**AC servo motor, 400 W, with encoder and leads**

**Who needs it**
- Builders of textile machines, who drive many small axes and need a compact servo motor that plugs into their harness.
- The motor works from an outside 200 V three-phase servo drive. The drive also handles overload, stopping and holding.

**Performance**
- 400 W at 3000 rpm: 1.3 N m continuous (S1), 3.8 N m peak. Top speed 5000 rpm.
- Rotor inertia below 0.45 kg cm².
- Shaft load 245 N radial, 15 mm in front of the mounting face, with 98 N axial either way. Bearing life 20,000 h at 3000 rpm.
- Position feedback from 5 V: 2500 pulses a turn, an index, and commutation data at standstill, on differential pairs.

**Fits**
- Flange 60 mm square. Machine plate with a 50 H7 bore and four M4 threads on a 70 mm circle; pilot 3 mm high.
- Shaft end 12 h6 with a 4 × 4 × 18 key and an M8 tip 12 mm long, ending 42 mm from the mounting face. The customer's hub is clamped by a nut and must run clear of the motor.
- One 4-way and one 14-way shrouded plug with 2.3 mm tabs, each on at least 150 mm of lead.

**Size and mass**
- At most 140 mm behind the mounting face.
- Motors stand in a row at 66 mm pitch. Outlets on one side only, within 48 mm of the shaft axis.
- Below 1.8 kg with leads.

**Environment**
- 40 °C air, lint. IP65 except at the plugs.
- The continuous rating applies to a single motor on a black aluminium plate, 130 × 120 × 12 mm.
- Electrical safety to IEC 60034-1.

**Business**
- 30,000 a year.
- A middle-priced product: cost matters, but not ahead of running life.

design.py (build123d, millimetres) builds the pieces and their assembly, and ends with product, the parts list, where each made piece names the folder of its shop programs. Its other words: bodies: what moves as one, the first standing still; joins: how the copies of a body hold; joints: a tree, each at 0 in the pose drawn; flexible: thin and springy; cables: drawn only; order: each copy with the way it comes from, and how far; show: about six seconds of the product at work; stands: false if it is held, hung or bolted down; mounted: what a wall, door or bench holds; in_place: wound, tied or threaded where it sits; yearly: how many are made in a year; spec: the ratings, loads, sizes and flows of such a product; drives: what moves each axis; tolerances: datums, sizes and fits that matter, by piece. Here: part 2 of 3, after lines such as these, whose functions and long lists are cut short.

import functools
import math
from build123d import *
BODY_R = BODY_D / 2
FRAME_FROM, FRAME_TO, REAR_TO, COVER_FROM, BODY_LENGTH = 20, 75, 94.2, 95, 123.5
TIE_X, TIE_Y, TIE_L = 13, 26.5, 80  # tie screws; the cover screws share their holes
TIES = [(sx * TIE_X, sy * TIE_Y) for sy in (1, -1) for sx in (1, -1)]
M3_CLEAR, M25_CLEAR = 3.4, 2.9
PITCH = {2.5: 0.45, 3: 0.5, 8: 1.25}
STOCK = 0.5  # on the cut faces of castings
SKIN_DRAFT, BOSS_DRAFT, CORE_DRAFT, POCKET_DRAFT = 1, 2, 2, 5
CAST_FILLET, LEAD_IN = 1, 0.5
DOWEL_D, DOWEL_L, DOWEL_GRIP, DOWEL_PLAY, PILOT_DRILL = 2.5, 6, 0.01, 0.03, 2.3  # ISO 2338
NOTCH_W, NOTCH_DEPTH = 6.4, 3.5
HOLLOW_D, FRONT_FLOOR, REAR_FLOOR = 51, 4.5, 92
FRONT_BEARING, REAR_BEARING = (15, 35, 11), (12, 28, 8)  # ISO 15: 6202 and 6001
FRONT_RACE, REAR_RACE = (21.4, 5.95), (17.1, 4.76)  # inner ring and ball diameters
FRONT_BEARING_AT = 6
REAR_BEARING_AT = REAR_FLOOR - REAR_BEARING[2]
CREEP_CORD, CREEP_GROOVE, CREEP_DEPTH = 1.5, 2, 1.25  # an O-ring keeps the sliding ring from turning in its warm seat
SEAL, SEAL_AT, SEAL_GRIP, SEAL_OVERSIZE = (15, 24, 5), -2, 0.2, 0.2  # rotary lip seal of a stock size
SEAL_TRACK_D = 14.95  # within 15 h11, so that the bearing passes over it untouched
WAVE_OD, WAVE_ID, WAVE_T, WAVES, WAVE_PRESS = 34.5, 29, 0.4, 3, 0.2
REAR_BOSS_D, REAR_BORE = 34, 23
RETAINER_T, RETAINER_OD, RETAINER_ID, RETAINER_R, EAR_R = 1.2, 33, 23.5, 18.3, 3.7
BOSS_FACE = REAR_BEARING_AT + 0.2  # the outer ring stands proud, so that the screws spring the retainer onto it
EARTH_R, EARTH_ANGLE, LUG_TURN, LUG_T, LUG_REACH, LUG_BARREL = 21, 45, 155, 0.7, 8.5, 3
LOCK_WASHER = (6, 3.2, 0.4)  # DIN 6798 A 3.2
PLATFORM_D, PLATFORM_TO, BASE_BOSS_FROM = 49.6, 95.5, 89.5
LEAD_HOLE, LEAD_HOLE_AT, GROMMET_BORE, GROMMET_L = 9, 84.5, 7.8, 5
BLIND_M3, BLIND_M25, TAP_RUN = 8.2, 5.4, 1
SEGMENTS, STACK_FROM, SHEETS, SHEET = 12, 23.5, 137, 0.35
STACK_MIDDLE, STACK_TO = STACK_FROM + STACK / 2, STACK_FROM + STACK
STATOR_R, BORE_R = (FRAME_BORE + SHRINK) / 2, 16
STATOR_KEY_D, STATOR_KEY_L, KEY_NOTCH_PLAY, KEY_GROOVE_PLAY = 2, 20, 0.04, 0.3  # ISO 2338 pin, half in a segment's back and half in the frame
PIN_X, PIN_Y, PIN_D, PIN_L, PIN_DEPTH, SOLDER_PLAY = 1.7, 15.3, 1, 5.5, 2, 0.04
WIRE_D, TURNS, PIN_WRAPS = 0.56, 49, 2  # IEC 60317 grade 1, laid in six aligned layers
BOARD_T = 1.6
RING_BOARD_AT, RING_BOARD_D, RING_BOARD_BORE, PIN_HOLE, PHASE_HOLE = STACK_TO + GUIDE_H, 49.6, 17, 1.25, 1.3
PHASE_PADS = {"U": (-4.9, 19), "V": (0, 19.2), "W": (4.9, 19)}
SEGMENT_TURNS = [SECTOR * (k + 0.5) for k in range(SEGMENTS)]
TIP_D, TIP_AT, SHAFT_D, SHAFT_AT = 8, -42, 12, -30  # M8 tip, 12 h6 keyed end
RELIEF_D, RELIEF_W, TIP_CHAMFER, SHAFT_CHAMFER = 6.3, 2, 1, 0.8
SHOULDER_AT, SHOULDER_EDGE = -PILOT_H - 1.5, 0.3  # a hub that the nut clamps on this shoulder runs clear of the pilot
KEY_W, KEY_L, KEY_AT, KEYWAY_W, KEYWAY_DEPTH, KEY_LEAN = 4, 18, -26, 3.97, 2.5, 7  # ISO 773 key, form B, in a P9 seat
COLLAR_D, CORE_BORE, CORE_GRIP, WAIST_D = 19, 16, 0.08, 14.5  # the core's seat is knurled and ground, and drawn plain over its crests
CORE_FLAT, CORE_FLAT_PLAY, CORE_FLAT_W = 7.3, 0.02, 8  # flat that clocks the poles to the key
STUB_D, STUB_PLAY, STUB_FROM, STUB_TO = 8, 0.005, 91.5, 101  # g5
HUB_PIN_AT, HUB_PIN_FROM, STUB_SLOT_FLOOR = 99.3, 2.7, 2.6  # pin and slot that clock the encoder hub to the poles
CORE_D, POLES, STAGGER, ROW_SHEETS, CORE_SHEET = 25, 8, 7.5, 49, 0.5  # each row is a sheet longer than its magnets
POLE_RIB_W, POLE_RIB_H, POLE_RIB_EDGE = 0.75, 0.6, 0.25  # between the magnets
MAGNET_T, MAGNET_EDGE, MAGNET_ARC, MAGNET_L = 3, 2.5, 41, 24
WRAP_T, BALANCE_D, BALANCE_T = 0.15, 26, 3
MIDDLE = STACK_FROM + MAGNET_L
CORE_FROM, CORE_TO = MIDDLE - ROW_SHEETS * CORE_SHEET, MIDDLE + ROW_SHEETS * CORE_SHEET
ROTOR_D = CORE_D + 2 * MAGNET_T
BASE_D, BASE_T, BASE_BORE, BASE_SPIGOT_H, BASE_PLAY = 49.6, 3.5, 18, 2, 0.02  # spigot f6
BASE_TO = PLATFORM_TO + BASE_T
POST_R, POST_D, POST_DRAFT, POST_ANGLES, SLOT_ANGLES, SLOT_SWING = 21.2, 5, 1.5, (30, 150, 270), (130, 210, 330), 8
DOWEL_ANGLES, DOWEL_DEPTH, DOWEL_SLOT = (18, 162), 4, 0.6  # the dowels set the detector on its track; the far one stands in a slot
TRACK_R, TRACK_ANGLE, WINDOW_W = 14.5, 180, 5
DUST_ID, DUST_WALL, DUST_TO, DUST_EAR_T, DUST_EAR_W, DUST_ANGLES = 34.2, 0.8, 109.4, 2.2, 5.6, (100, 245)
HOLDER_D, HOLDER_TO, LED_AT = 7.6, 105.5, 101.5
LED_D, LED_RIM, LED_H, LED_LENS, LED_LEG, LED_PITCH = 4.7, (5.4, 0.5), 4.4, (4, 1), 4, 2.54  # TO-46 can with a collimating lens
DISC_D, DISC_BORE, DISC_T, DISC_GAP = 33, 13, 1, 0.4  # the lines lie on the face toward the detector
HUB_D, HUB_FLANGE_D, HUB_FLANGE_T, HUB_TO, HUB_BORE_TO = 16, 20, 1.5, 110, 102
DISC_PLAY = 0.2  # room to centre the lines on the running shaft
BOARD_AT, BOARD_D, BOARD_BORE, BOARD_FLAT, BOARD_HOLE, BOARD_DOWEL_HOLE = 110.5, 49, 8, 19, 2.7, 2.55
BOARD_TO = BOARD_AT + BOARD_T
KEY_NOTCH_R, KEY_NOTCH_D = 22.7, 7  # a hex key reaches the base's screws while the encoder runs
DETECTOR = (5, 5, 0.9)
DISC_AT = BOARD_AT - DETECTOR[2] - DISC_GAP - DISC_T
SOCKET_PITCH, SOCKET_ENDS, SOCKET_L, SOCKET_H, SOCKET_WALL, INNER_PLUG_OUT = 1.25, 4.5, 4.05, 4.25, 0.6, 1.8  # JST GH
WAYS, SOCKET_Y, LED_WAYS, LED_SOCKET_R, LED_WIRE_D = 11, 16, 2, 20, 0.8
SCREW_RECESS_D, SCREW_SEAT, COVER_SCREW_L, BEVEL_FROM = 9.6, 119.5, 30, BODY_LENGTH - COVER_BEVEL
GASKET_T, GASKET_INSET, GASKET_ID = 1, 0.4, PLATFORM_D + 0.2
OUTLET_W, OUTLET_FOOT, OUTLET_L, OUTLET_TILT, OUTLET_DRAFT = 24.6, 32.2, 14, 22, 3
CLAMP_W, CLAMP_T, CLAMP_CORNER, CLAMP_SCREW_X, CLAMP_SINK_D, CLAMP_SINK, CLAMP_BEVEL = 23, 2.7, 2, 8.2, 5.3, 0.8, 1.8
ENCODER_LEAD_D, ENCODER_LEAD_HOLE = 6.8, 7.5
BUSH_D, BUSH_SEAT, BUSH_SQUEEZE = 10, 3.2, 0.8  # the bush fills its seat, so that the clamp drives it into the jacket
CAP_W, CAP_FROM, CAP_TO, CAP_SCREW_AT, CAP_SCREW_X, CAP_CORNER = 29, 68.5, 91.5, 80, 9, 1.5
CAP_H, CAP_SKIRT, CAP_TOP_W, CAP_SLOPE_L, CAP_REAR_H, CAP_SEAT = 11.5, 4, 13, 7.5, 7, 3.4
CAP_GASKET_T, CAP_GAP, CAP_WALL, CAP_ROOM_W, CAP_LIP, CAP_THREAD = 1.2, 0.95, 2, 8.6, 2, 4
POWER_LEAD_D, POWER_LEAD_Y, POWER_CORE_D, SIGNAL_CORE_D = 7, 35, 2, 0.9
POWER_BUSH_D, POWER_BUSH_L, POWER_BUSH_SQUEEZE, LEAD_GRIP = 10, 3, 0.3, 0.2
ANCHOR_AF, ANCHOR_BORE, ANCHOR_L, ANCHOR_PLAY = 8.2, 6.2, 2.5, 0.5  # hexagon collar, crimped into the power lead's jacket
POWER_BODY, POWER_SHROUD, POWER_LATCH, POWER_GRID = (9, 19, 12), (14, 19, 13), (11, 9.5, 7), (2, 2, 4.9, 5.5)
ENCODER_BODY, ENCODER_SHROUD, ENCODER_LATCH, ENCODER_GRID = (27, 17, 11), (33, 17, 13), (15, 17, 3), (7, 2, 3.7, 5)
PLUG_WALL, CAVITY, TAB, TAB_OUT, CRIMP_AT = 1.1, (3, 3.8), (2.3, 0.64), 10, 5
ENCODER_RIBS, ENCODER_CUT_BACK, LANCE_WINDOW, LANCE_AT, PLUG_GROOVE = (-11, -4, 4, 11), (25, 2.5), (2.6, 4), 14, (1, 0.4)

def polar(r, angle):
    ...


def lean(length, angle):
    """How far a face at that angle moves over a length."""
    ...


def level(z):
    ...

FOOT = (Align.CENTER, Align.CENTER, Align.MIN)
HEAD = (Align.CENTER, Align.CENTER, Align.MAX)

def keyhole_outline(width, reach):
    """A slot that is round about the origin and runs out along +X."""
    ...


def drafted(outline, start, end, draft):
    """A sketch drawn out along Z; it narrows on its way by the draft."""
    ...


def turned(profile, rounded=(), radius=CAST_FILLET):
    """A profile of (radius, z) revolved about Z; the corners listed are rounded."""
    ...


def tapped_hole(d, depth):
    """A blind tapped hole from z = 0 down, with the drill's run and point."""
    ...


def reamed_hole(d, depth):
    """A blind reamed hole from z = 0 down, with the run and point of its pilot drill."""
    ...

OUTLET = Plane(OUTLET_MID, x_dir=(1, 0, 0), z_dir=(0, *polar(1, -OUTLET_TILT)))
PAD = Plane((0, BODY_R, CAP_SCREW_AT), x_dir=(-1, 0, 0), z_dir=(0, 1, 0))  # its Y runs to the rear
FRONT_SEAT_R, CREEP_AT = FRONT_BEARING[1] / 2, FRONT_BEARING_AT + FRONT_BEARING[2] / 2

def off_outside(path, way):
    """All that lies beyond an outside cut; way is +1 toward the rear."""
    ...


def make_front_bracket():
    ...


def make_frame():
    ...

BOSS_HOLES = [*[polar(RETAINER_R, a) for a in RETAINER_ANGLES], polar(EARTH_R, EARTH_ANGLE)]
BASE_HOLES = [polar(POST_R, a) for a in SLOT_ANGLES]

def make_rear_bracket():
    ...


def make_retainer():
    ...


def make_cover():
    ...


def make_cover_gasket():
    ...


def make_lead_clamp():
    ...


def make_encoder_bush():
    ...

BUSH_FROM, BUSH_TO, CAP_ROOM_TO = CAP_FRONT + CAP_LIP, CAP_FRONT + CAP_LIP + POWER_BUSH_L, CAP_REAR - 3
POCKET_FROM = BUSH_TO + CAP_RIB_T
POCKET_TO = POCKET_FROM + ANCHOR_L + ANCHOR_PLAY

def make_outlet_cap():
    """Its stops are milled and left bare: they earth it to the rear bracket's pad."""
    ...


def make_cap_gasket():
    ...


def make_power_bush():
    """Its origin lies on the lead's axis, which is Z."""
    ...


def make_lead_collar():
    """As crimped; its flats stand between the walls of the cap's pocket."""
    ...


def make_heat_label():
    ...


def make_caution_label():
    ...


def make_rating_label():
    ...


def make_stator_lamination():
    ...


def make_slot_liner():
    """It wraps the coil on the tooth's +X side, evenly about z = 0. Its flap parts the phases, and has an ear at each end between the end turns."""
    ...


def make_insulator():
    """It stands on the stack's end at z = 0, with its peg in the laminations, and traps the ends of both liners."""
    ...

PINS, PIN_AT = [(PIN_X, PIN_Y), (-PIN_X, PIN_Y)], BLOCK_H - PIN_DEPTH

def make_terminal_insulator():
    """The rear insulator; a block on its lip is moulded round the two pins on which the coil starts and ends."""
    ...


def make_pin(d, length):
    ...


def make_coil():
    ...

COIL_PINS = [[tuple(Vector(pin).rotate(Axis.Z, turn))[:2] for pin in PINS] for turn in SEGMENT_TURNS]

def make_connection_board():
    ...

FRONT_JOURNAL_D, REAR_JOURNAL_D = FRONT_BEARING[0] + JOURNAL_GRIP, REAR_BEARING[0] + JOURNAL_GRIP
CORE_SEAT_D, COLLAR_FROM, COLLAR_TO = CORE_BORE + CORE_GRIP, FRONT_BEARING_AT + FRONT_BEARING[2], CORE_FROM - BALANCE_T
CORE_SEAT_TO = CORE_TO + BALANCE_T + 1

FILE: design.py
# Diameter, from, to and chamfer of each step, from the tip to the collar and from the rear end to the collar
FRONT_STEPS = [(TIP_D, TIP_AT, SHAFT_AT, TIP_CHAMFER), (SHAFT_D, SHAFT_AT, SHOULDER_AT, SHAFT_CHAMFER), (SEAL_TRACK_D, SHOULDER_AT, FRONT_FLOOR, SHOULDER_EDGE),
               (FRONT_JOURNAL_D, FRONT_FLOOR, COLLAR_FROM, (FRONT_JOURNAL_D - SEAL_TRACK_D) / 2), (COLLAR_D, COLLAR_FROM, COLLAR_TO, 0.3)]
REAR_STEPS = [(STUB_D - STUB_PLAY, STUB_TO, STUB_FROM, LEAD_IN), (REAR_JOURNAL_D, STUB_FROM, REAR_BEARING_AT, LEAD_IN), (WAIST_D, REAR_BEARING_AT, CORE_SEAT_TO, 0.3), (CORE_SEAT_D, CORE_SEAT_TO, COLLAR_TO, (CORE_SEAT_D - WAIST_D) / 2)]
# Keyway, core's flat and stub's slot all look along +X; each runs between the centres of its round ends
KEYWAY_FROM, KEYWAY_TO = KEY_AT, KEY_AT + KEY_L
FLAT_FROM, FLAT_TO = COLLAR_TO + CORE_FLAT_W / 2 + LEAD_IN, CORE_SEAT_TO + 1
STUB_SLOT_W, STUB_SLOT_FROM, STUB_SLOT_TO = DOWEL_D + DOWEL_PLAY, HUB_PIN_AT - LEAD_IN, STUB_TO + 1


def stepped(steps):
    """The (radius, z) corners along a row of chamfered steps."""
    points = [(round(r, 4), z) for d, start, end, c in steps for r, z in ((d / 2 - c, start), (d / 2, start + math.copysign(c, end - start)), (d / 2, end))]
    return list(dict.fromkeys(points))


def make_shaft():
    with BuildPart() as shaft:
        add(turned([(0, TIP_AT), *stepped(FRONT_STEPS), *stepped(REAR_STEPS)[::-1], (0, STUB_TO)]))
        with BuildSketch(level(SHAFT_AT)):
            Circle(TIP_D / 2 + 0.1)
            Circle(RELIEF_D / 2, mode=Mode.SUBTRACT)
        extrude(amount=-RELIEF_W, mode=Mode.SUBTRACT)
        for floor, width, start, end in ((SHAFT_D / 2 - KEYWAY_DEPTH, KEYWAY_W, KEYWAY_FROM, KEYWAY_TO), (CORE_FLAT, CORE_FLAT_W, FLAT_FROM, FLAT_TO),
                                         (STUB_SLOT_FLOOR, STUB_SLOT_W, STUB_SLOT_FROM, STUB_SLOT_TO)):
            with BuildSketch(Plane.YZ.offset(floor)):
                with Locations((0, (start + end) / 2)):
                    SlotCenterToCenter(end - start, width, rotation=90)
            extrude(amount=KEY_W, mode=Mode.SUBTRACT)
        with Locations((0, 0, STUB_TO)):
            add(tapped_hole(3, BLIND_M3), mode=Mode.SUBTRACT)
    return shaft.part


def make_key():
    with BuildPart() as key:
        Box(KEY_W, KEY_W, KEY_L, align=(Align.MIN, Align.CENTER, Align.MIN))
        chamfer(key.edges().filter_by(Axis.Z), 0.2)
    return key.part


def make_ring(outside, bore, length, edge=0.0):
    with BuildPart() as ring:
        with BuildSketch():
            Circle(outside / 2)
            Circle(bore / 2, mode=Mode.SUBTRACT)
        extrude(amount=length)
        if edge:
            chamfer(ring.edges().filter_by(GeomType.CIRCLE), edge)
    return ring.part


def core_outline():
    """Its ribs lie half the stagger off its flat, so that the sheets of the rear row are the same ones turned over."""
    with BuildSketch() as outline:
        Circle(CORE_D / 2)
        with PolarLocations(CORE_D / 2, POLES, 180 / POLES - STAGGER / 2):
            RectangleRounded(2 * POLE_RIB_H, POLE_RIB_W, POLE_RIB_EDGE)
        Circle(CORE_BORE / 2, mode=Mode.SUBTRACT)
        with Locations((CORE_FLAT + CORE_FLAT_PLAY, 0)):
            Rectangle(1, CORE_FLAT_W, align=(Align.MIN, Align.CENTER))
    return outline.face()


def make_rotor_lamination():
    with BuildPart() as lamination:
        with BuildSketch():
            add(core_outline())
        extrude(amount=CORE_SHEET)
    return lamination.part


def make_balance_ring():
    return make_ring(BALANCE_D, CORE_BORE, BALANCE_T, LEAD_IN)


def make_magnet():
    back, edge = CORE_D / 2, CORE_D / 2 + MAGNET_EDGE
    with BuildPart() as magnet:
        with BuildSketch():
            with BuildLine():
                ThreePointArc(polar(back, -MAGNET_ARC / 2), (back, 0), polar(back, MAGNET_ARC / 2))
                ThreePointArc(polar(edge, -MAGNET_ARC / 2), (ROTOR_D / 2, 0), polar(edge, MAGNET_ARC / 2))
                for side in (1, -1):
                    Line(polar(back, side * MAGNET_ARC / 2), polar(edge, side * MAGNET_ARC / 2))
            make_face()
        extrude(amount=MAGNET_L)
    return magnet.part


def make_inner_ring(bearing, race):
    with BuildPart() as ring:
        add(make_ring(race[0], bearing[0], bearing[2], LEAD_IN))
        with Locations((0, 0, bearing[2] / 2)):
            Torus(sum(bearing[:2]) / 4, race[1] / 2 + 0.02, mode=Mode.SUBTRACT)
    return ring.part


def make_outer_ring(bearing, race):
    pitch, width = sum(bearing[:2]) / 2, bearing[2]
    with BuildPart() as ring:
        add(make_ring(bearing[1], 2 * pitch - race[0], width, LEAD_IN))
        with Locations((0, 0, width / 2)):
            Torus(pitch / 2, race[1] / 2)
        with Locations((0, 0, LEAD_IN + 0.1), (0, 0, width - LEAD_IN - 0.9)):
            add(make_ring(bearing[1] - 2, race[0] + 0.3, 0.8))
    return ring.part


def make_wave_washer():
    rise = FRONT_BEARING_AT - FRONT_FLOOR + WAVE_PRESS - WAVE_T
    rims = [Edge.make_spline([(*polar(d / 2, a), rise * (1 - math.cos(math.radians(WAVES * a))) / 2) for a in range(0, 360, 15)], periodic=True, parameters=list(range(25))) for d in (WAVE_ID, WAVE_OD)]
    with BuildPart() as washer:
        add(Solid.extrude(Face.make_surface_from_curves(*rims), (0, 0, WAVE_T)))
    return washer.part


def make_o_ring(bore, cord):
    with BuildPart() as ring:
        Torus((bore + cord) / 2, cord / 2)
    return ring.part


def make_lip_seal():
    """Its lip and open side look to the front, at what it keeps out. It holds back no oil, so the lip has no spring and runs light."""
    lip, outside, back = SEAL[0] / 2 - SEAL_GRIP, (SEAL[1] + SEAL_OVERSIZE) / 2, SEAL[2]
    return turned([(lip + 1, back), (outside - 0.4, back), (outside, back - 0.5), (outside, 0), (outside - 1.2, 0), (outside - 1.2, back - 1.2),
                   (lip + 1.8, back - 1.2), (lip + 1.8, 0.8), (lip + 0.7, 0.8), (lip, 1.6), (lip + 1, back - 1.2)])


# ================================================================ Encoder
POSTS, DOWELS, DUST_HOLES = ([polar(POST_R, a) for a in angles] for angles in (POST_ANGLES, DOWEL_ANGLES, DUST_ANGLES))


@functools.cache
def base_casting():
    face, nose, top = PLATFORM_TO - STOCK, PLATFORM_TO - BASE_SPIGOT_H - STOCK, BOARD_AT + STOCK
    foot = POST_D + 2 * lean(top - BASE_TO, POST_DRAFT)
    with BuildSketch() as posts:
        for screw, dowel in zip(POSTS, DOWELS):
            SlotArc(Edge.make_line(screw, dowel), foot)
        with Locations(POSTS[-1]):
            Circle(foot / 2)
    with BuildSketch() as slots:
        for angle in SLOT_ANGLES:
            with BuildLine(mode=Mode.PRIVATE):
                arc = CenterArc((0, 0), POST_R, angle - SLOT_SWING / 2, SLOT_SWING)
            SlotArc(arc, M3_CLEAR)
        with Locations(Location(polar(TRACK_R + 0.5, TRACK_ANGLE), TRACK_ANGLE)):
            add(keyhole_outline(WINDOW_W, BASE_D / 2 - TRACK_R))
    with BuildPart() as casting:
        add(turned([(BASE_BORE / 2, nose), (REAR_BORE / 2 + STOCK / 2, nose), (REAR_BORE / 2 + STOCK, face), (BASE_D / 2, face),
                    (BASE_D / 2 - lean(BASE_TO - face, OUTLET_DRAFT), BASE_TO), (BASE_BORE / 2 + lean(BASE_TO - nose, POCKET_DRAFT), BASE_TO)], rounded=(2,), radius=STOCK))
        for post in posts.faces():
            add(drafted(post, BASE_TO, top, POST_DRAFT))
        for slot in slots.faces():
            add(drafted(slot, face, BASE_TO + 0.1, -OUTLET_DRAFT), mode=Mode.SUBTRACT)
    return casting.part


BASE_SPIGOT_R, BASE_NOSE = (REAR_BORE - BASE_PLAY) / 2, PLATFORM_TO - BASE_SPIGOT_H
BASE_SPIGOT = [(BASE_BORE / 2 - 1, BASE_NOSE), (BASE_SPIGOT_R - LEAD_IN, BASE_NOSE), (BASE_SPIGOT_R, BASE_NOSE + LEAD_IN), (BASE_SPIGOT_R, PLATFORM_TO), (BASE_D / 2 + 2, PLATFORM_TO)]


def make_encoder_base():
    with BuildPart() as base:
        add(base_casting())
        add(off_outside(BASE_SPIGOT, -1), mode=Mode.SUBTRACT)
        split(bisect_by=level(BOARD_AT), keep=Keep.BOTTOM)
        with Locations(*[(x, y, BOARD_AT) for x, y in POSTS]):
            add(tapped_hole(2.5, BLIND_M25), mode=Mode.SUBTRACT)
        with Locations(*[(x, y, BOARD_AT) for x, y in DOWELS]):
            add(reamed_hole(DOWEL_D - DOWEL_GRIP, DOWEL_DEPTH + LEAD_IN), mode=Mode.SUBTRACT)
        with Locations(*[(x, y, BASE_TO) for x, y in DUST_HOLES]):
            Cylinder(1.25, BASE_T, align=HEAD, mode=Mode.SUBTRACT)
    return base.part


def make_dust_ring():
    """It keeps dust off the disc and holds the emitter under the track."""
    inside, slope = DUST_ID / 2, lean(DUST_TO - BASE_TO, 1)
    shoulder, bore, pocket = LED_AT + LED_RIM[1], LED_D / 2 + 0.03, LED_RIM[0] / 2 + 0.1
    with BuildPart() as ring:
        add(turned([(inside - slope, BASE_TO), (inside + DUST_WALL + slope, BASE_TO), (inside + DUST_WALL, DUST_TO), (inside, DUST_TO)]))
        with BuildSketch(level(BASE_TO)):
            for angle in DUST_ANGLES:
                with Locations(Location(polar(POST_R, angle), angle + 180)):
                    add(keyhole_outline(DUST_EAR_W, POST_R - inside))
            Circle(inside + DUST_WALL / 2, mode=Mode.SUBTRACT)
        extrude(amount=DUST_EAR_T, taper=1)
        with Locations(*[(x, y, BASE_TO) for x, y in DUST_HOLES]):
            Cone(M25_CLEAR / 2, M25_CLEAR / 2 + lean(DUST_EAR_T, 1), DUST_EAR_T, align=FOOT, mode=Mode.SUBTRACT)
        with Locations(polar(TRACK_R, TRACK_ANGLE)):
            add(turned([(0, BASE_TO), (HOLDER_D / 2, BASE_TO), (HOLDER_D / 2 - lean(HOLDER_TO - BASE_TO, 1), HOLDER_TO), (0, HOLDER_TO)]))
            add(turned([(0, BASE_TO), (pocket + lean(shoulder - BASE_TO, 1), BASE_TO), (pocket, shoulder), (bore + lean(HOLDER_TO - shoulder, 1), shoulder), (bore, HOLDER_TO), (0, HOLDER_TO)]), mode=Mode.SUBTRACT)
    return ring.part


HUB_SPIGOT_R = (DISC_BORE - DISC_PLAY) / 2
HUB_BORE = [(STUB_D / 2 + LEAD_IN, REAR_FLOOR), (STUB_D / 2, REAR_FLOOR + LEAD_IN), (STUB_D / 2, HUB_BORE_TO), (M3_CLEAR / 2, HUB_BORE_TO)]
HUB_BODY = [(HUB_D / 2 - 0.3, REAR_FLOOR), (HUB_D / 2, REAR_FLOOR + 0.3), (HUB_D / 2, DISC_AT - HUB_FLANGE_T), (HUB_FLANGE_D / 2, DISC_AT - HUB_FLANGE_T), (HUB_FLANGE_D / 2, DISC_AT)]
HUB_SEAT = [(HUB_SPIGOT_R - LEAD_IN, HUB_TO), (HUB_SPIGOT_R, HUB_TO - LEAD_IN), (HUB_SPIGOT_R, DISC_AT)]


def make_encoder_hub():
    with BuildPart() as hub:
        add(turned([*HUB_BORE[::-1], *HUB_BODY, *HUB_SEAT[::-1], (M3_CLEAR / 2, HUB_TO)]))
        with BuildSketch(Plane.YZ):
            with Locations((0, HUB_PIN_AT)):
                Circle((DOWEL_D - DOWEL_GRIP) / 2)
        extrude(amount=HUB_D, mode=Mode.SUBTRACT)
    return hub.part


def make_encoder_board():
    with BuildPart() as board:
        with BuildSketch():
            Circle(BOARD_D / 2)
            with Locations((0, BOARD_FLAT)):
                Rectangle(BOARD_D, BOARD_D, align=(Align.CENTER, Align.MIN), mode=Mode.SUBTRACT)
            Circle(BOARD_BORE / 2, mode=Mode.SUBTRACT)
            with Locations(*[polar(KEY_NOTCH_R, angle) for angle in SLOT_ANGLES]):
                Circle(KEY_NOTCH_D / 2, mode=Mode.SUBTRACT)
            with Locations(*POSTS):
                Circle(BOARD_HOLE / 2, mode=Mode.SUBTRACT)
            with Locations(DOWELS[0]):
                SlotCenterToCenter(DOWEL_SLOT, BOARD_DOWEL_HOLE, mode=Mode.SUBTRACT)
            with Locations(DOWELS[1]):
                Circle(BOARD_DOWEL_HOLE / 2, mode=Mode.SUBTRACT)
        extrude(amount=BOARD_T)
    return board.part


def make_emitter():
    """A point source at the focus of the can's lens; its beam is 4 across and parallel within a degree."""
    lens, rise = LED_LENS[0] / 2, LED_LENS[1]
    with BuildPart() as led:
        Cylinder(LED_RIM[0] / 2, LED_RIM[1], align=FOOT)
        Cylinder(LED_D / 2, LED_H, align=FOOT)
        with BuildSketch(Plane.XZ):
            with BuildLine():
                TangentArc((0, LED_H + rise), (lens, LED_H), tangent=(1, 0))
                Polyline((lens, LED_H), (0, LED_H), (0, LED_H + rise))
            make_face()
        revolve(axis=Axis.Z)
        with Locations((0, LED_PITCH / 2), (0, -LED_PITCH / 2)):
            Cylinder(0.22, LED_LEG, align=HEAD)
    return led.part


def make_detector():
    with BuildPart() as chip:
        Box(*DETECTOR, align=HEAD)
    return chip.part


def socket_width(ways):
    return (ways - 1) * SOCKET_PITCH + SOCKET_ENDS


def socket_mouth(ways, key):
    """A rib of that size in the roof keys the plug."""
    with BuildSketch() as mouth:
        with Locations((0, SOCKET_H / 2)):
            Rectangle(socket_width(ways) - 2 * SOCKET_WALL - 1, SOCKET_H - 2 * SOCKET_WALL)
        with Locations((socket_width(ways) / 8, SOCKET_H - SOCKET_WALL)):
            Rectangle(key, key, mode=Mode.SUBTRACT)
    return mouth.face()


def make_board_socket(ways):
    """Its mouth looks along +Y."""
    with BuildPart() as socket:
        Box(socket_width(ways), SOCKET_L, SOCKET_H, align=FOOT)
        with BuildSketch(Plane.XZ.offset(SOCKET_L / 2 - SOCKET_WALL)):
            add(socket_mouth(ways, 1))
        extrude(amount=-SOCKET_L, mode=Mode.SUBTRACT)
    return socket.part


def make_board_plug(ways):
    with BuildPart() as plug:
        with BuildSketch(Plane.XZ.offset(SOCKET_L / 2 - SOCKET_WALL)):
            add(socket_mouth(ways, 1.2))
        extrude(amount=SOCKET_WALL - SOCKET_L - INNER_PLUG_OUT)
    return plug.part


# ================================================================ Screws, lug and plugs
def make_cap_screw(length):
    """ISO 4762 M3."""
    with BuildPart() as screw:
        add(turned([(0, -length), (1.15, -length), (1.5, 0.35 - length), (1.5, 0), (2.75, 0), (2.75, 2.7), (2.5, 3), (0, 3)]))
        with BuildSketch(level(3)):
            RegularPolygon(1.25, 6, major_radius=False)
        extrude(amount=-1.6, mode=Mode.SUBTRACT)
    return screw.part


def make_button_screw(length):
    """ISO 7380 M3."""
    with BuildPart() as screw:
        add(turned([(0, -length), (1.15, -length), (1.5, 0.35 - length), (1.5, 0), (2.85, 0), (2.85, 0.25), (2.6, 0.66), (1.3, 1.65), (0, 1.65)]))
        with BuildSketch(level(1.65)):
            RegularPolygon(1, 6, major_radius=False)
        extrude(amount=-1.05, mode=Mode.SUBTRACT)
    return screw.part


def make_pan_screw(d, length):
    """ISO 7045."""
    head, height = {2.5: (5, 2.1), 3: (5.6, 2.4)}[d]
    with BuildPart() as screw:
        add(turned([(0, -length), (d / 2 - 0.3, -length), (d / 2, 0.3 - length), (d / 2, 0), (head / 2, 0), (head / 2, height), (0, height)], rounded=(5,), radius=height / 2))
        for plane in (Plane.XZ, Plane.YZ):
            with BuildSketch(plane):
                Polygon((-0.3, height / 3), (0.3, height / 3), (d / 2, height), (-d / 2, height), align=None)
            extrude(amount=0.3, both=True, mode=Mode.SUBTRACT)
    return screw.part


def make_earth_lug():
    """A ring terminal for M3; its barrel points along +X."""
    with BuildPart() as lug:
        with BuildSketch():
            Circle(2.8)
            Rectangle(LUG_REACH, 2, align=(Align.MIN, Align.CENTER))
            Circle(1.6, mode=Mode.SUBTRACT)
        extrude(amount=LUG_T)
        with BuildSketch(Plane.YZ.offset(LUG_REACH)):
            with Locations((0, LUG_BARREL / 2 + 0.05)):
                Circle(LUG_BARREL / 2)
        extrude(amount=-4.5)
    return lug.part


def cavities(grid):
    across, rows, pitch, rise = grid
    return [((k - (across - 1) / 2) * pitch, ((rows - 1) / 2 - row) * rise) for row in range(rows) for k in range(across)]


def make_plug(body, shroud, latch, grid, ribs=()):
    """A shrouded housing; the wires enter at y = 0 and the mouth looks along +Y."""
    mouth, roof = body[1] + shroud[1], shroud[2] / 2 + latch[2]
    with BuildPart() as plug:
        with BuildSketch(Plane.XZ):
            RectangleRounded(body[0], body[2], 0.8)
            for x in ribs:
                with Locations((x, body[2] / 2)):
                    Rectangle(2.5, shroud[2] - body[2])
        extrude(amount=-body[1])
        with BuildSketch(Plane.XZ.offset(-body[1])) as front:
            RectangleRounded(shroud[0], shroud[2], 1.8)
            RectangleRounded(latch[0], roof, 0.8, align=(Align.CENTER, Align.MIN))
        extrude(amount=-shroud[1])
        with BuildSketch(Plane.XZ.offset(-body[1] - PLUG_WALL)):
            RectangleRounded(shroud[0] - 2 * PLUG_WALL, shroud[2] - 2 * PLUG_WALL, 0.8)
            Rectangle(latch[0] - 2 * PLUG_WALL, roof - PLUG_WALL, align=(Align.CENTER, Align.MIN))
        extrude(amount=-shroud[1], mode=Mode.SUBTRACT)
        if latch[1] < shroud[1]:
            with BuildSketch(Plane.YZ):
                Polygon((body[1] + latch[1], roof), (body[1] + latch[1], roof - 1.5), (body[1] + latch[1] + 3, roof - 3), (mouth, roof - 3), (mouth, roof), align=None)
            extrude(amount=shroud[0], both=True, mode=Mode.SUBTRACT)
        else:
            with Locations((0, mouth, roof)):
                Box(latch[0] / 2, 3, 2 * PLUG_WALL + 1, mode=Mode.SUBTRACT)
        for size, depth in ((CAVITY, body[1] - 1), (TAB, mouth)):
            with BuildSketch(Plane.XZ):
                with Locations(*cavities(grid)):
                    Rectangle(*size)
            extrude(amount=-depth, mode=Mode.SUBTRACT)
    return plug.part


def make_power_plug():
    """Grooves run along its body between the cavities."""
    (width, length, height), (groove, depth) = POWER_BODY, PLUG_GROOVE
    with BuildPart() as plug:
        add(make_plug(POWER_BODY, POWER_SHROUD, POWER_LATCH, POWER_GRID))
        with BuildSketch(Plane.XZ):
            with GridLocations(width, 0, 2, 1):
                Rectangle(2 * depth, groove)
            with GridLocations(0, height, 1, 2):
                Rectangle(groove, 2 * depth)
        extrude(amount=-length, mode=Mode.SUBTRACT)
    return plug.part


def make_encoder_plug():
    """Underneath, a row of windows lies over the lances, and the mouth is cut back."""
    with BuildPart() as plug:
        add(make_plug(ENCODER_BODY, ENCODER_SHROUD, ENCODER_LATCH, ENCODER_GRID, ENCODER_RIBS))
        with Locations(*[(x, LANCE_AT, -ENCODER_BODY[2] / 2) for x, z in cavities(ENCODER_GRID) if z < 0]):
            Box(*LANCE_WINDOW, PLUG_WALL, mode=Mode.SUBTRACT)
        with BuildSketch(level(-ENCODER_SHROUD[2] / 2)):
            with Locations((0, ENCODER_BODY[1] + ENCODER_SHROUD[1])):
                RectangleRounded(ENCODER_CUT_BACK[0], 2 * ENCODER_CUT_BACK[1], 1.5)
        extrude(amount=2 * PLUG_WALL, mode=Mode.SUBTRACT)
    return plug.part


def make_tab(body):
    """A crimp contact in its housing's coordinates, on the cavity's axis."""
    with BuildPart() as tab:
        with BuildSketch(Plane.XZ.offset(-CRIMP_AT)):
            RectangleRounded(TAB[0], CAVITY[1] - 1, 0.8)
        extrude(amount=CRIMP_AT + 1 - body[1])
        with BuildSketch() as blade:
            with Locations((0, CRIMP_AT)):
                Rectangle(TAB[0], body[1] + TAB_OUT - CRIMP_AT, align=(Align.CENTER, Align.MIN))
            chamfer(blade.vertices().group_by(Axis.Y)[-1], 0.6)
        extrude(amount=TAB[1] / 2, both=True)
    return tab.part


# ================================================================ Places
MOTOR = Location((0, 0, BODY_R), (0, 90, 0))
POWER_PLUG = Location((-17.6, -58.2, 10.58), (-25, 34, 224))
ENCODER_PLUG = Location((-45.3, -4.7, 10.37), (8, -23, 213))


def on_axis(z=0.0, turn=0.0, at=(0, 0)):
    return MOTOR * Location((*at, z), turn)


def head_forward(z, at):
    """For a screw that is driven from the shaft's side."""
    return on_axis(z, 0, at) * Rotation(180, 0, 0)


KEYED = 180 + KEY_LEAN
CAP = MOTOR * Location(PAD) * Pos(0, 0, CAP_GAP)
CLAMP = MOTOR * Location(OUTLET)
LUG = head_forward(BOSS_FACE, BOSS_HOLES[-1]) * Rotation(0, 0, -LUG_TURN)
EMITTER = on_axis(LED_AT, 0, polar(TRACK_R, TRACK_ANGLE))
SOCKET_PLACE = on_axis(BOARD_TO, 0, (0, SOCKET_Y))
LED_SOCKET_PLACE = on_axis(BOARD_TO, TRACK_ANGLE - 90, polar(LED_SOCKET_R, TRACK_ANGLE))
MAGNET_PLACES = [on_axis(MIDDLE + (row - 1) * MAGNET_L, KEYED + (row - 0.5) * STAGGER + k * 360 / POLES) for row in (0, 1) for k in range(POLES)]
POWER_TABS = [POWER_PLUG * Pos(x, 0, z) for x, z in cavities(POWER_GRID)]
ENCODER_TABS = [ENCODER_PLUG * Pos(x, 0, z) for k, (x, z) in enumerate(cavities(ENCODER_GRID)) if k not in (0, 6, 7)]


def spot(place, x=0.0, y=0.0, z=0.0):
    return (place * Pos(x, y, z)).position


def heading(place, x, y, z):
    return (spot(place, x, y, z) - spot(place)).normalized()


def lead(d, finish, points, first=None, last=None):
    """A cable through points, with its direction at both ends."""
    points = [Vector(p) for p in points]
    steps = [(b - a).normalized() for a, b in zip(points, points[1:])]
    ways = [first or steps[0], *[(a + b).normalized() for a, b in zip(steps, steps[1:])], last or steps[-1]]
    return {"d": d, "finish": finish, "through": [["stator", [round(v, 2) for v in p], [round(v, 3) for v in Vector(w)]] for p, w in zip(points, ways)]}


# Where the two leads lie, from the outlet to the end of the sleeve
JACKET_END = spot(MOTOR, 0, POWER_LEAD_Y, CAP_SCREW_AT + POCKET_TO)
POWER_RUN = [JACKET_END, (CAP_FROM - 3, POWER_LEAD_Y, BODY_R), (45, 34.5, 28), (20, 35, 23), (0, 36, 20), (-13.5, 34.5, 19.5), (-25, 30, 19), (-37.5, 21.5, 19), (-45.5, 10.5, 20.5),
             (-47.5, -3, 24.5), (-44.5, -18, 29), (-40, -29, 30.5), (-37.5, -35, 30)]
POWER_SLEEVE = [POWER_RUN[-1], (-30.5, -44.5, 26), (-25, -51, 20.5)]
ENCODER_RUN = [spot(CLAMP, z=-8.5), spot(CLAMP, z=CLAMP_T - 1), (95.5, 44, 30), (87.5, 52.5, 30), (78.5, 59.5, 30), (59, 69.3, 29), (37.5, 80, 27), (14.5, 90.3, 25), (-4, 95, 23), (-24, 94.5, 21), (-43, 90, 19),
               (-57.5, 81.5, 17), (-67, 71, 15), (-71.2, 55.5, 13), (-69.8, 39.5, 11), (-66.3, 28.5, 10)]
ENCODER_SLEEVE = [ENCODER_RUN[-1], (-61.5, 19.5, 9.5), (-57.5, 12.5, 9.5)]
JACKET, SLEEVE_T, CORE_LAY = "#142c3e rubber", 0.5, 1.5
REARWARD = Vector(1, 0, 0)


def laid_in(run, across, up):
    """The points of a core that lies beside the middle of its jacket."""
    points = [Vector(p) for p in run]
    ways = [b - a for a, b in zip([points[0], *points], [*points[1:], points[-1]])]
    sides = [way.cross(Vector(0, 0, 1)).normalized() for way in ways]
    return [p + side * across + side.cross(way).normalized() * up for p, way, side in zip(points, ways, sides)]

def leads():
    neck = (Vector(POWER_SLEEVE[2]) - Vector(POWER_SLEEVE[0])).normalized()
    found = [lead(POWER_LEAD_D, JACKET, POWER_RUN, -REARWARD), lead(POWER_LEAD_D + 2 * SLEEVE_T, JACKET, POWER_SLEEVE[:2], last=neck),
             lead(POWER_LEAD_D - SLEEVE_T, JACKET, POWER_SLEEVE[1:], neck),
             lead(ENCODER_LEAD_D, JACKET, ENCODER_RUN), lead(ENCODER_LEAD_D + 2 * SLEEVE_T, JACKET, ENCODER_SLEEVE)]
    # Power cores: U red, V white, W black and earth, each from the board or lug through the jacket to its tab
    board, starts = RING_BOARD_AT + BOARD_T, {}
    for (phase, (x, y)), side in zip(PHASE_PADS.items(), (-1, 0, 1)):
        z, top = (LEAD_HOLE_AT - 0.3, POWER_LEAD_Y) if side else (LEAD_HOLE_AT - 1.6, POWER_LEAD_Y - CORE_LAY)
        path = [(x, y, board), (0.72 * x, 21.5, z - 1.3), (2.2 * side, 25, z), (2.1 * side, top - 6, z - 0.1), (1.8 * side, top - 2, z - 2.1)]
        starts[phase] = [spot(MOTOR, *p) for p in path], None
    path = [(3.6, 20.8, 84.8), (1, 24.6, 86.3), (0.2, 29.5, 86.3), (0, 34.3, 84)]
    starts["earth"] = [spot(LUG, LUG_REACH, 0, LUG_BARREL / 2), *[spot(MOTOR, *p) for p in path]], heading(LUG, 1, 0, 0)
    cores = {"U": ("#d8203c", 0, CORE_LAY), "V": ("white", -CORE_LAY, 0), "W": ("black", 0, -CORE_LAY), "earth": ("#a9c62c", CORE_LAY, 0)}
    for tab, (core, (colour, across, up)) in zip(POWER_TABS, cores.items()):
        (start, way), fan = starts[core], Vector(POWER_SLEEVE[-1]) + (spot(tab) - spot(POWER_PLUG)) * 0.42
        found.append(lead(POWER_CORE_D, f"{colour} plastic", [*start, *laid_in([*POWER_RUN, POWER_SLEEVE[1]], across, up), fan, spot(tab), spot(tab, y=CRIMP_AT)], way))
        if core == "V":  # its marker sleeve
            found.append(lead(POWER_CORE_D + 1.2, "#f0c030 plastic", [fan + (spot(tab) - fan) * share for share in (0.4, 0.95)]))
    # Encoder cores, from the board's plug through the jacket to their tabs: 5 V, 0 V, A, /A, B, /B, Z, /Z, RX, /RX and the screen.
    colours = ("white", "black", "red", "#e890b0", "green", "blue", "yellow", "orange", "#70b8e0", "#7040a0", "grey")
    for k, (tab, colour) in enumerate(zip(ENCODER_TABS, colours)):
        x, row = ((WAYS - 1) / 2 - k) * SOCKET_PITCH, 0.8 * (-1) ** k
        start = [spot(SOCKET_PLACE, x, SOCKET_L / 2 + INNER_PLUG_OUT, SOCKET_H / 2), spot(MOTOR, 0.85 * x, 23.3, 111), spot(MOTOR, 0.6 * x, 24.6, 107.6)]
        fan = Vector(ENCODER_SLEEVE[-1]) + (spot(tab) - spot(ENCODER_PLUG)) * 0.2
        path = [*start, *laid_in([*ENCODER_RUN, ENCODER_SLEEVE[1]], row, -0.36 * x), fan, spot(tab), spot(tab, y=CRIMP_AT)]
        found.append(lead(SIGNAL_CORE_D, f"{colour} plastic", path, heading(SOCKET_PLACE, 0, 1, 0)))
    # The emitter's two wires, under the dust ring and round the board's rim to their plug
    mouth, bend, low, high = LED_SOCKET_R + SOCKET_L / 2 + INNER_PLUG_OUT, 3 * LED_WIRE_D, LED_AT - LED_LEG + 0.3, BOARD_TO + SOCKET_H / 2
    for side, colour in ((-1, "red"), (1, "black")):
        leg, way = side * LED_PITCH / 2, side * SOCKET_PITCH / 2
        path = [(-TRACK_R - 0.2, leg, low), (-mouth, leg, low), (-mouth - bend, leg, low + bend), (-mouth - bend, way, high - bend), (-mouth, way, high)]
        found.append(lead(LED_WIRE_D, f"{colour} plastic", [spot(MOTOR, *p) for p in path], last=heading(MOTOR, 1, 0, 0)))
    return found


if __name__ == "__main__":
    stator_lamination, rotor_lamination, magnet = make_stator_lamination(), make_rotor_lamination(), make_magnet()
    insulator, liner, coil, balance_ring = make_insulator(), make_slot_liner(), make_coil(), make_balance_ring()
    tie_screw, cover_screw, screw_m3, screw_m25 = make_cap_screw(TIE_L), make_pan_screw(3, COVER_SCREW_L), make_pan_screw(3, 8), make_pan_screw(2.5, 5)
    base_screw, power_tab, encoder_tab = make_cap_screw(8), make_tab(POWER_BODY), make_tab(ENCODER_BODY)
    terminal_insulator, terminal_pin, dowel, lock_washer = make_terminal_insulator(), make_pin(PIN_D, PIN_L), make_pin(DOWEL_D, DOWEL_L), make_ring(*LOCK_WASHER)
    retainer_screw, turned_over = make_button_screw(8), Rotation(0, 180, 0)
    core_rows = (on_axis(CORE_FROM, KEYED), on_axis(MIDDLE + CORE_SHEET, KEYED) * Rotation(180, 0, 0))
    assembly = Compound(children=[
        MOTOR * make_front_bracket(),  # Front bracket-1
        MOTOR * make_frame(),  # Stator frame-1
        MOTOR * make_rear_bracket(),  # Rear bracket-1
        MOTOR * make_cover(),  # Encoder cover-1
        on_axis((REAR_TO + COVER_FROM - GASKET_T) / 2) * make_cover_gasket(),  # Cover gasket-1
        *[head_forward(NOTCH_DEPTH, at) * tie_screw for at in TIES],  # Tie screw
        *[on_axis(SCREW_SEAT, 0, at) * cover_screw for at in TIES],  # Cover screw
        *[on_axis(STACK_FROM + k * SHEET, turn) * stator_lamination for turn in SEGMENT_TURNS for k in range(SHEETS)],  # Stator lamination
        on_axis(STACK_TO - STATOR_KEY_L, 0, polar(STATOR_R, 90 + SEGMENT_TURNS[0])) * make_pin(STATOR_KEY_D, STATOR_KEY_L),  # Stator key-1
        *[on_axis(STACK_FROM, turn) * turned_over * insulator for turn in SEGMENT_TURNS],  # Tooth insulator
        *[on_axis(STACK_TO, turn) * terminal_insulator for turn in SEGMENT_TURNS],  # Terminal insulator
        *[on_axis(STACK_TO + PIN_AT, 0, at) * terminal_pin for pair in COIL_PINS for at in pair],  # Terminal pin
        *[place * liner for turn in SEGMENT_TURNS for place in (on_axis(STACK_MIDDLE, turn), on_axis(STACK_MIDDLE, turn) * turned_over)],  # Slot liner
        *[on_axis(STACK_MIDDLE, turn) * coil for turn in SEGMENT_TURNS],  # Stator coil
        on_axis(RING_BOARD_AT) * make_connection_board(),  # Connection board-1
        on_axis(0, KEYED) * make_shaft(),  # Shaft-1
        on_axis(KEY_AT, KEYED) * Pos(SHAFT_D / 2 - KEYWAY_DEPTH, 0, 0) * make_key(),  # Key-1
        *[Pos(k * CORE_SHEET, 0, 0) * row * rotor_lamination for row in core_rows for k in range(ROW_SHEETS)],  # Rotor lamination
        *[place * magnet for place in MAGNET_PLACES],  # Rotor magnet
        on_axis(STACK_FROM) * make_ring(ROTOR_D + 2 * WRAP_T, ROTOR_D, 2 * MAGNET_L),  # Magnet wrap-1
        *[on_axis(z) * balance_ring for z in (COLLAR_TO, CORE_TO)],  # Balance ring
        on_axis(FRONT_BEARING_AT) * make_inner_ring(FRONT_BEARING, FRONT_RACE),  # Front bearing inner ring-1
        on_axis(FRONT_BEARING_AT) * make_outer_ring(FRONT_BEARING, FRONT_RACE),  # Front bearing outer ring-1
        on_axis(REAR_BEARING_AT) * make_inner_ring(REAR_BEARING, REAR_RACE),  # Rear bearing inner ring-1
        on_axis(REAR_BEARING_AT) * make_outer_ring(REAR_BEARING, REAR_RACE),  # Rear bearing outer ring-1
        on_axis(FRONT_FLOOR) * make_wave_washer(),  # Wave washer-1
        on_axis(CREEP_AT) * make_o_ring(FRONT_BEARING[1], CREEP_CORD),  # Bearing O-ring-1
        on_axis(SEAL_AT) * make_lip_seal(),  # Shaft seal-1
        on_axis(REAR_BEARING_AT - RETAINER_T) * make_retainer(),  # Bearing retainer-1
        *[head_forward(REAR_BEARING_AT - RETAINER_T, at) * retainer_screw for at in BOSS_HOLES[:-1]],  # Retainer screw, thread lock
        LUG * make_earth_lug(),  # Earth lug-1
        LUG * Pos(0, 0, LUG_T) * lock_washer,  # Earth lock washer-1
        LUG * Pos(0, 0, LUG_T + LOCK_WASHER[2]) * screw_m3,  # Earth screw-1
        MOTOR * make_encoder_base(),  # Encoder base-1
        *[on_axis(BOARD_AT - DOWEL_DEPTH, 0, at) * dowel for at in DOWELS],  # Board dowel
        *[on_axis(BASE_TO, 0, at) * base_screw for at in BASE_HOLES],  # Base screw, thread lock
        MOTOR * make_dust_ring(),  # Dust ring-1
        *[on_axis(BASE_TO + DUST_EAR_T, 0, at) * screw_m25 for at in DUST_HOLES],  # Dust ring screw, thread lock
        EMITTER * make_emitter(),  # Emitter-1
        on_axis(0, KEYED) * make_encoder_hub(),  # Encoder hub-1
        on_axis(HUB_PIN_AT, KEYED) * Location((HUB_PIN_FROM, 0, 0), (0, 90, 0)) * dowel,  # Hub pin-1
        on_axis(DISC_AT) * make_ring(DISC_D, DISC_BORE, DISC_T),  # Encoder disc-1
        on_axis(HUB_TO) * make_cap_screw(16),  # Hub screw, thread lock-1
        on_axis(BOARD_AT) * make_encoder_board(),  # Encoder board-1
        on_axis(BOARD_AT, 0, polar(TRACK_R, TRACK_ANGLE)) * make_detector(),  # Detector-1
        SOCKET_PLACE * make_board_socket(WAYS),  # Board socket-1
        SOCKET_PLACE * make_board_plug(WAYS),  # Board plug-1
        LED_SOCKET_PLACE * make_board_socket(LED_WAYS),  # Emitter socket-1
        LED_SOCKET_PLACE * make_board_plug(LED_WAYS),  # Emitter plug-1
        *[on_axis(BOARD_TO, 0, at) * screw_m25 for at in POSTS],  # Board screw, thread lock
        CLAMP * Pos(0, 0, -BUSH_SEAT - BUSH_SQUEEZE / 2) * make_encoder_bush(),  # Encoder lead bush-1
        CLAMP * make_lead_clamp(),  # Lead clamp-1
        *[CLAMP * Pos(x, 0, CLAMP_T - CLAMP_SINK) * screw_m25 for x in (CLAMP_SCREW_X, -CLAMP_SCREW_X)],  # Clamp screw, thread lock
        MOTOR * Location(PAD) * Pos(0, LEAD_HOLE_AT - CAP_SCREW_AT, -GROMMET_L) * make_ring(LEAD_HOLE + LEAD_GRIP, GROMMET_BORE, GROMMET_L),  # Lead grommet-1
        CAP * Pos(0, 0, -(CAP_GAP + CAP_GASKET_T) / 2) * make_cap_gasket(),  # Outlet gasket-1
        on_axis(CAP_SCREW_AT + BUSH_FROM, 0, (0, POWER_LEAD_Y)) * make_power_bush(),  # Power lead bush-1
        on_axis(CAP_SCREW_AT + POCKET_FROM + ANCHOR_PLAY / 2, 0, (0, POWER_LEAD_Y)) * make_lead_collar(),  # Power lead collar-1
        CAP * make_outlet_cap(),  # Outlet cap-1
        *[CAP * Pos(x, 0, CAP_SEAT) * lock_washer for x in (CAP_SCREW_X, -CAP_SCREW_X)],  # Cap lock washer
        *[CAP * Pos(x, 0, CAP_SEAT + LOCK_WASHER[2]) * screw_m3 for x in (CAP_SCREW_X, -CAP_SCREW_X)],  # Cap screw, thread lock
        POWER_PLUG * make_power_plug(),  # Power plug-1
        *[place * power_tab for place in POWER_TABS],  # Power plug terminal
        ENCODER_PLUG * make_encoder_plug(),  # Encoder plug-1
        *[place * encoder_tab for place in ENCODER_TABS],  # Encoder plug terminal
        MOTOR * make_heat_label(),  # Heat label-1
        MOTOR * make_caution_label(),  # Caution label-1
        MOTOR * make_rating_label(),  # Rating label-1
    ])


# ================================================================ The product
def copies(name, count, first=1):
    return [f"{name}-{k}" for k in range(first, first + count)]


def put(names, way=None, travel=None):
    return {"put": [names] if isinstance(names, str) else names, **({"from": [round(v, 4) for v in way], "travel": travel} if way else {})}


FRONT, REAR, BACK, UP = (-1, 0, 0), (1, 0, 0), (0, 1, 0), (0, 0, 1)
STACKS = [copies("Stator lamination", SHEETS, k * SHEETS + 1) for k in range(SEGMENTS)]
TERMINALS, LINERS = ([copies(name, 2, 2 * k + 1) for k in range(SEGMENTS)] for name in ("Terminal pin", "Slot liner"))
INSULATORS = list(zip(copies("Tooth insulator", SEGMENTS), copies("Terminal insulator", SEGMENTS)))
COILS, CORE, MAGNETS = copies("Stator coil", SEGMENTS), copies("Rotor lamination", 2 * ROW_SHEETS), copies("Rotor magnet", 2 * POLES)
OUT_OF_CLAMP, OUT_OF_KEYWAY = tuple(heading(CLAMP, 0, 0, 1)), tuple(heading(on_axis(0, KEYED), 1, 0, 0))


def segment_steps(k):
    """Stack, insulate and wind one tooth."""
    place = on_axis(0, SEGMENT_TURNS[k])
    return {"group": f"segment {k + 1}", "steps": [
        put(STACKS[k][0]), *[put(sheet, REAR, 2) for sheet in STACKS[k][1:]],
        *[put(liner, tuple(heading(place, side, 0, 0)), 10) for liner, side in zip(LINERS[k], (1, -1))],
        put(INSULATORS[k][0], FRONT, 10), put(f"@terminals {k + 1}", REAR, 10), {"put": [COILS[k]], "in_place": "wound"}]}


PAINT, BLACK_STEEL = "#e4e2de paint", "blackened steel"
POWER_PLUG_SET, ENCODER_PLUG_SET = "4-way shrouded plug, 090 series, with crimp tabs, 250 V 10 A", "14-way shrouded plug, 090 series, with crimp tabs"
SERRATED_WASHER = {"bought": "serrated lock washer DIN 6798 A 3.2", "material": "spring steel", "finish": "zinc steel", "grams": 0.06}
DOWEL = {"bought": f"ISO2338 {DOWEL_D}x{DOWEL_L}"}
SCREW_M3, SCREW_M25 = {"bought": "ISO7045 M3x8", "finish": BLACK_STEEL}, {"bought": "ISO7045 M2.5x5", "finish": BLACK_STEEL}

product = {
    "name": "AC servo motor, 400 W, with encoder and leads",
    "yearly": 30000,
    "pieces": {
        "Front bracket": {"folder": "front_bracket", "material": "aluminium A380", "finish": PAINT},
        "Stator frame": {"folder": "stator_frame", "material": "aluminium 6063-T6", "finish": "#e3e5de paint"},
        "Rear bracket": {"folder": "rear_bracket", "material": "aluminium A380", "finish": "#d6d4d0 paint"},
        "Encoder cover": {"folder": "encoder_cover", "material": "aluminium A380", "finish": PAINT},
        "Outlet cap": {"folder": "outlet_cap", "material": "aluminium A380", "finish": PAINT},
        "Lead clamp": {"folder": "lead_clamp", "material": "aluminium A380", "finish": PAINT},
        "Cover gasket": {"folder": "cover_gasket", "material": "rubber FKM", "finish": "#a4a4ac rubber"},
        "Outlet gasket": {"folder": "outlet_gasket", "material": "rubber FKM", "finish": "#9a7a5c rubber"},
        "Power lead bush": {"folder": "power_lead_bush", "material": "rubber FKM", "finish": "black rubber"},
        "Encoder lead bush": {"folder": "encoder_lead_bush", "material": "rubber NBR", "finish": "black rubber"},
        "Stator lamination": {"folder": "stator_lamination", "material": "electrical steel M270-35A", "finish": "steel"},
        "Tooth insulator": {"folder": "tooth_insulator", "material": "PBT-GF30 V0", "finish": "black plastic"},
        "Terminal insulator": {"folder": "terminal_insulator", "material": "PBT-GF30 V0", "finish": "black plastic"},
        "Terminal pin": {"bought": f"bobbin terminal pin {PIN_D} x {PIN_L}, tinned brass", "material": "brass", "finish": "tin", "grams": 0.04},
        "Stator key": {"bought": f"ISO2338 {STATOR_KEY_D}x{STATOR_KEY_L}"},
        "Slot liner": {"folder": "slot_liner", "material": "PET", "finish": "white plastic"},
        "Stator coil": {"bought": f"enamelled copper wire {WIRE_D} mm, grade 1, class F, {TURNS} turns wound on the tooth", "material": "copper", "finish": "copper", "grams": 13.3},
        "Connection board": {"folder": "connection_board", "material": "FR4", "finish": "green plastic"},
        "Shaft": {"folder": "shaft", "material": "steel C45", "finish": "steel"},
        "Key": {"bought": "parallel key ISO 773 B 4 x 4 x 18", "material": "steel", "finish": "steel", "grams": 2.2},
        "Rotor lamination": {"folder": "rotor_lamination", "material": "electrical steel M400-50A", "finish": "steel"},
        "Rotor magnet": {"bought": "NdFeB arc magnet N48SH, crowned, 24 x 10.5 x 3", "material": "neodymium", "finish": "nickel", "grams": 5.1},
        "Magnet wrap": {"bought": "resin-bonded glass banding tape 0.15 mm", "material": "glass fibre", "finish": "#c9bf8a plastic", "grams": 1.3},
        "Balance ring": {"folder": "balance_ring", "material": "brass C360", "finish": "brass"},
        # Both bearings have non-contact seals (2RZ), clearance C3 for their tight journals, and polyurea grease for 150 C
        "Front bearing inner ring": {"bought": "BEARING 6202"},
        "Front bearing outer ring": {"bought": "BEARING 6202"},
        "Rear bearing inner ring": {"bought": "BEARING 6001"},
        "Rear bearing outer ring": {"bought": "BEARING 6001"},
        "Wave washer": {"bought": "bearing preload wave washer 34.5 x 29 x 0.4, 2.8 high free, 60 N at 1.5", "material": "spring steel", "finish": BLACK_STEEL, "grams": 0.9, "flexible": True},
        "Bearing O-ring": {"bought": f"ORING {FRONT_BEARING[1]}x{CREEP_CORD}", "material": "rubber FKM"},
        "Shaft seal": {"bought": "rotary lip seal 15 x 24 x 5 FKM, type VC, single lip without garter spring, greased", "material": "rubber FKM", "finish": "black rubber", "grams": 2.5},
        "Bearing retainer": {"folder": "bearing_retainer", "material": "spring steel", "finish": BLACK_STEEL},
        "Encoder base": {"folder": "encoder_base", "material": "aluminium A380", "finish": "aluminium"},
        "Dust ring": {"folder": "dust_ring", "material": "PBT-GF30", "finish": "black plastic"},
        "Encoder hub": {"folder": "encoder_hub", "material": "aluminium 6061-T6", "finish": "aluminium"},
        "Encoder disc": {"bought": "glass encoder disc 33 mm, 2500 lines, index and three commutation tracks", "material": "glass", "finish": "clear", "grams": 1.8},
        "Emitter": {"bought": "collimated point-source encoder LED, TO-46 can with lens, infrared 850 nm, 1.4 V 30 mA, 0.04 W", "material": "steel", "finish": "nickel", "grams": 0.3},
        "Detector": {"bought": "six-channel optical encoder sensor iC-PT3325, 5 V", "material": "epoxy", "finish": "black plastic", "grams": 0.1},
        "Encoder board": {"folder": "encoder_board", "material": "FR4", "finish": "green plastic"},
        "Board socket": {"bought": "JST GH 11-way connector, socket and plug", "material": "PA6", "finish": "#e8dfc4 plastic", "grams": 0.4},
        "Board plug": {"bought": "JST GH 11-way connector, socket and plug", "material": "PA6", "finish": "white plastic", "grams": 0.3},
        "Emitter socket": {"bought": "JST GH 2-way connector, socket and plug", "material": "PA6", "finish": "#e8dfc4 plastic", "grams": 0.12},
        "Emitter plug": {"bought": "JST GH 2-way connector, socket and plug", "material": "PA6", "finish": "white plastic", "grams": 0.08},
        "Power lead collar": {"bought": "crimp collar for 7 mm cable, 8.2 across flats, 2.5 long", "material": "aluminium", "finish": "aluminium", "grams": 0.2},
        "Lead grommet": {"bought": "silicone sleeve 9.2 x 7.8 x 5", "material": "silicone", "finish": "white rubber", "grams": 0.1},
        "Earth lock washer": SERRATED_WASHER, "Cap lock washer": SERRATED_WASHER, "Board dowel": DOWEL, "Hub pin": DOWEL,
        "Earth lug": {"bought": "ring terminal M3 for 0.75 mm2", "material": "copper", "finish": "tin", "grams": 0.4},
        "Power plug": {"bought": POWER_PLUG_SET, "material": "PA6", "finish": "#d5dad2 plastic", "grams": 3.3},
        "Power plug terminal": {"bought": POWER_PLUG_SET, "material": "brass", "finish": "tin", "grams": 0.4},
        "Encoder plug": {"bought": ENCODER_PLUG_SET, "material": "PA6", "finish": "#c6cfb8 plastic", "grams": 6.5},
        "Encoder plug terminal": {"bought": ENCODER_PLUG_SET, "material": "brass", "finish": "tin", "grams": 0.4},
        "Heat label": {"bought": "self-adhesive polyester label, triangle 12.5", "material": "PET", "finish": "#e6d220 plastic", "grams": 0.01},
        "Caution label": {"bought": "self-adhesive polyester label 32 x 13", "material": "PET", "finish": "#ccd2de plastic", "grams": 0.06},
        "Rating label": {"bought": "self-adhesive polyester label 23 x 17.5", "material": "PET", "finish": "#ccd2de plastic", "grams": 0.06},
        "Tie screw": {"bought": "long socket head screw M3 x 80, 12.9, thread 18", "material": "steel", "finish": BLACK_STEEL, "grams": 4.9,
                      "threads": [{"male": True, "d": 3, "pitch": PITCH[3], "from": [0, 0, 18 - TIE_L], "to": [0, 0, -TIE_L]}]},
        "Hub screw, thread lock": {"bought": "ISO4762 M3x16"},
        "Cover screw": {"bought": f"ISO7045 M3x{COVER_SCREW_L}", "finish": BLACK_STEEL},
        "Retainer screw, thread lock": {"bought": "ISO7380 M3x8"},  # low heads, 2 clear of the connection board
        "Earth screw": SCREW_M3, "Base screw, thread lock": {"bought": "ISO4762 M3x8"}, "Cap screw, thread lock": SCREW_M3,
        "Dust ring screw, thread lock": SCREW_M25, "Board screw, thread lock": SCREW_M25, "Clamp screw, thread lock": SCREW_M25,
    },
    "bodies": {
        "stator": ["Front bracket-1"],
        "rotor": ["Shaft-1", "Key-1", *CORE, *MAGNETS, "Magnet wrap-1", *copies("Balance ring", 2), "Front bearing inner ring-1", "Rear bearing inner ring-1", "Encoder hub-1", "Hub pin-1", "Encoder disc-1", "Hub screw, thread lock-1"],
    },
    "joins": [
        # The laminations carry a bonding varnish, and the wound stator is varnished
        *[[a, b, "glue"] for stack in STACKS for a, b in zip(stack, stack[1:])],
        *[[sheet, "Stator frame-1", "glue"] for stack in STACKS for sheet in (stack[0], stack[SHEETS // 2], stack[-1])],
        *[[insulator, stack[end], "glue"] for stack, pair in zip(STACKS, INSULATORS) for insulator, end in zip(pair, (0, -1))],
        *[[coil, liner, "glue"] for coil, pair in zip(COILS, LINERS) for liner in pair],
        *[[coil, insulator, "tie"] for coil, pair in zip(COILS, INSULATORS) for insulator in pair],
        *[[pair[1], pin, "overmould"] for pins, pair in zip(TERMINALS, INSULATORS) for pin in pins],
        *[[pin, part, "solder"] for pins, coil in zip(TERMINALS, COILS) for pin in pins for part in (coil, "Connection board-1")],
        ["Stator key-1", STACKS[0][-1], "glue"], ["Stator key-1", "Stator frame-1", "glue"],
        *[[part, "Shaft-1", "press"] for part in (*CORE, *copies("Balance ring", 2), "Front bearing inner ring-1", "Rear bearing inner ring-1", "Key-1")],
        *[[magnet, CORE[k // POLES * ROW_SHEETS + ROW_SHEETS // 2], "magnet"] for k, magnet in enumerate(MAGNETS)],
        *[["Magnet wrap-1", magnet, "glue"] for magnet in MAGNETS],
        ["Shaft seal-1", "Front bracket-1", "press"], ["Lead grommet-1", "Rear bracket-1", "press"], ["Encoder disc-1", "Encoder hub-1", "glue"], ["Emitter-1", "Dust ring-1", "glue"],
        ["Detector-1", "Encoder board-1", "solder"], ["Board socket-1", "Encoder board-1", "solder"], ["Emitter socket-1", "Encoder board-1", "solder"],
        ["Hub pin-1", "Encoder hub-1", "press"], *[[dowel, "Encoder base-1", "press"] for dowel in copies("Board dowel", 2)],
        ["Heat label-1", "Stator frame-1", "glue"], ["Caution label-1", "Stator frame-1", "glue"], ["Rating label-1", "Encoder cover-1", "glue"],
    ],
    "joints": [{"name": "shaft", "type": "hinge", "on": "stator", "moves": "rotor", "at": [0, 0, BODY_R], "axis": [1, 0, 0]}],
    # 0.56 N m an ampere with the magnets at 115 C; 185 V between lines at top speed, cold
    "drives": [{"joint": "shaft", "by": ["Stator coil-1", "Rotor magnet-1"], "rated": 1.3, "peak": 3.8, "speed": 5000 * 6, "brake": False}],
    # Motor rail: three phases, 200 V class, 2.4 A rated and 7.2 A peak (laid out for 2.6 and 8), from the outside drive through the power plug and lead (4 x 0.75 mm2, cores for 125 C)
    #   to the connection board, which puts four coils in series to a phase, in star. The earth core ends on its own screw in the rear bracket;
    #   the outlet cap is bonded to that bracket by its bare stops and serrated washers.
    # Encoder rail: 5 V, 0.2 A, from the same drive through the encoder plug and lead to the board's socket. The board feeds the detector and, through a plug, the emitter;
    #   its line driver sends A, B, Z and the commutation word back as four pairs. The motor has no brake; fuse, overload and stop circuit are the drive's.
    "cables": leads(),
    "order": [
        # Each pair of pins stands in the mould of its insulator
        *[{"group": f"terminals {k + 1}", "steps": [put(INSULATORS[k][1]), put(TERMINALS[k], REAR, 10)]} for k in range(SEGMENTS)],
        *[segment_steps(k) for k in range(SEGMENTS)],
        # The segments are closed on a mandrel in their bore, which carries the ring into the warm frame, down to its step
        {"group": "core", "steps": [put("@segment 1"), *[put(f"@segment {k + 1}", REAR, 65) for k in range(1, SEGMENTS)], put("Stator key-1", REAR, 25)]},
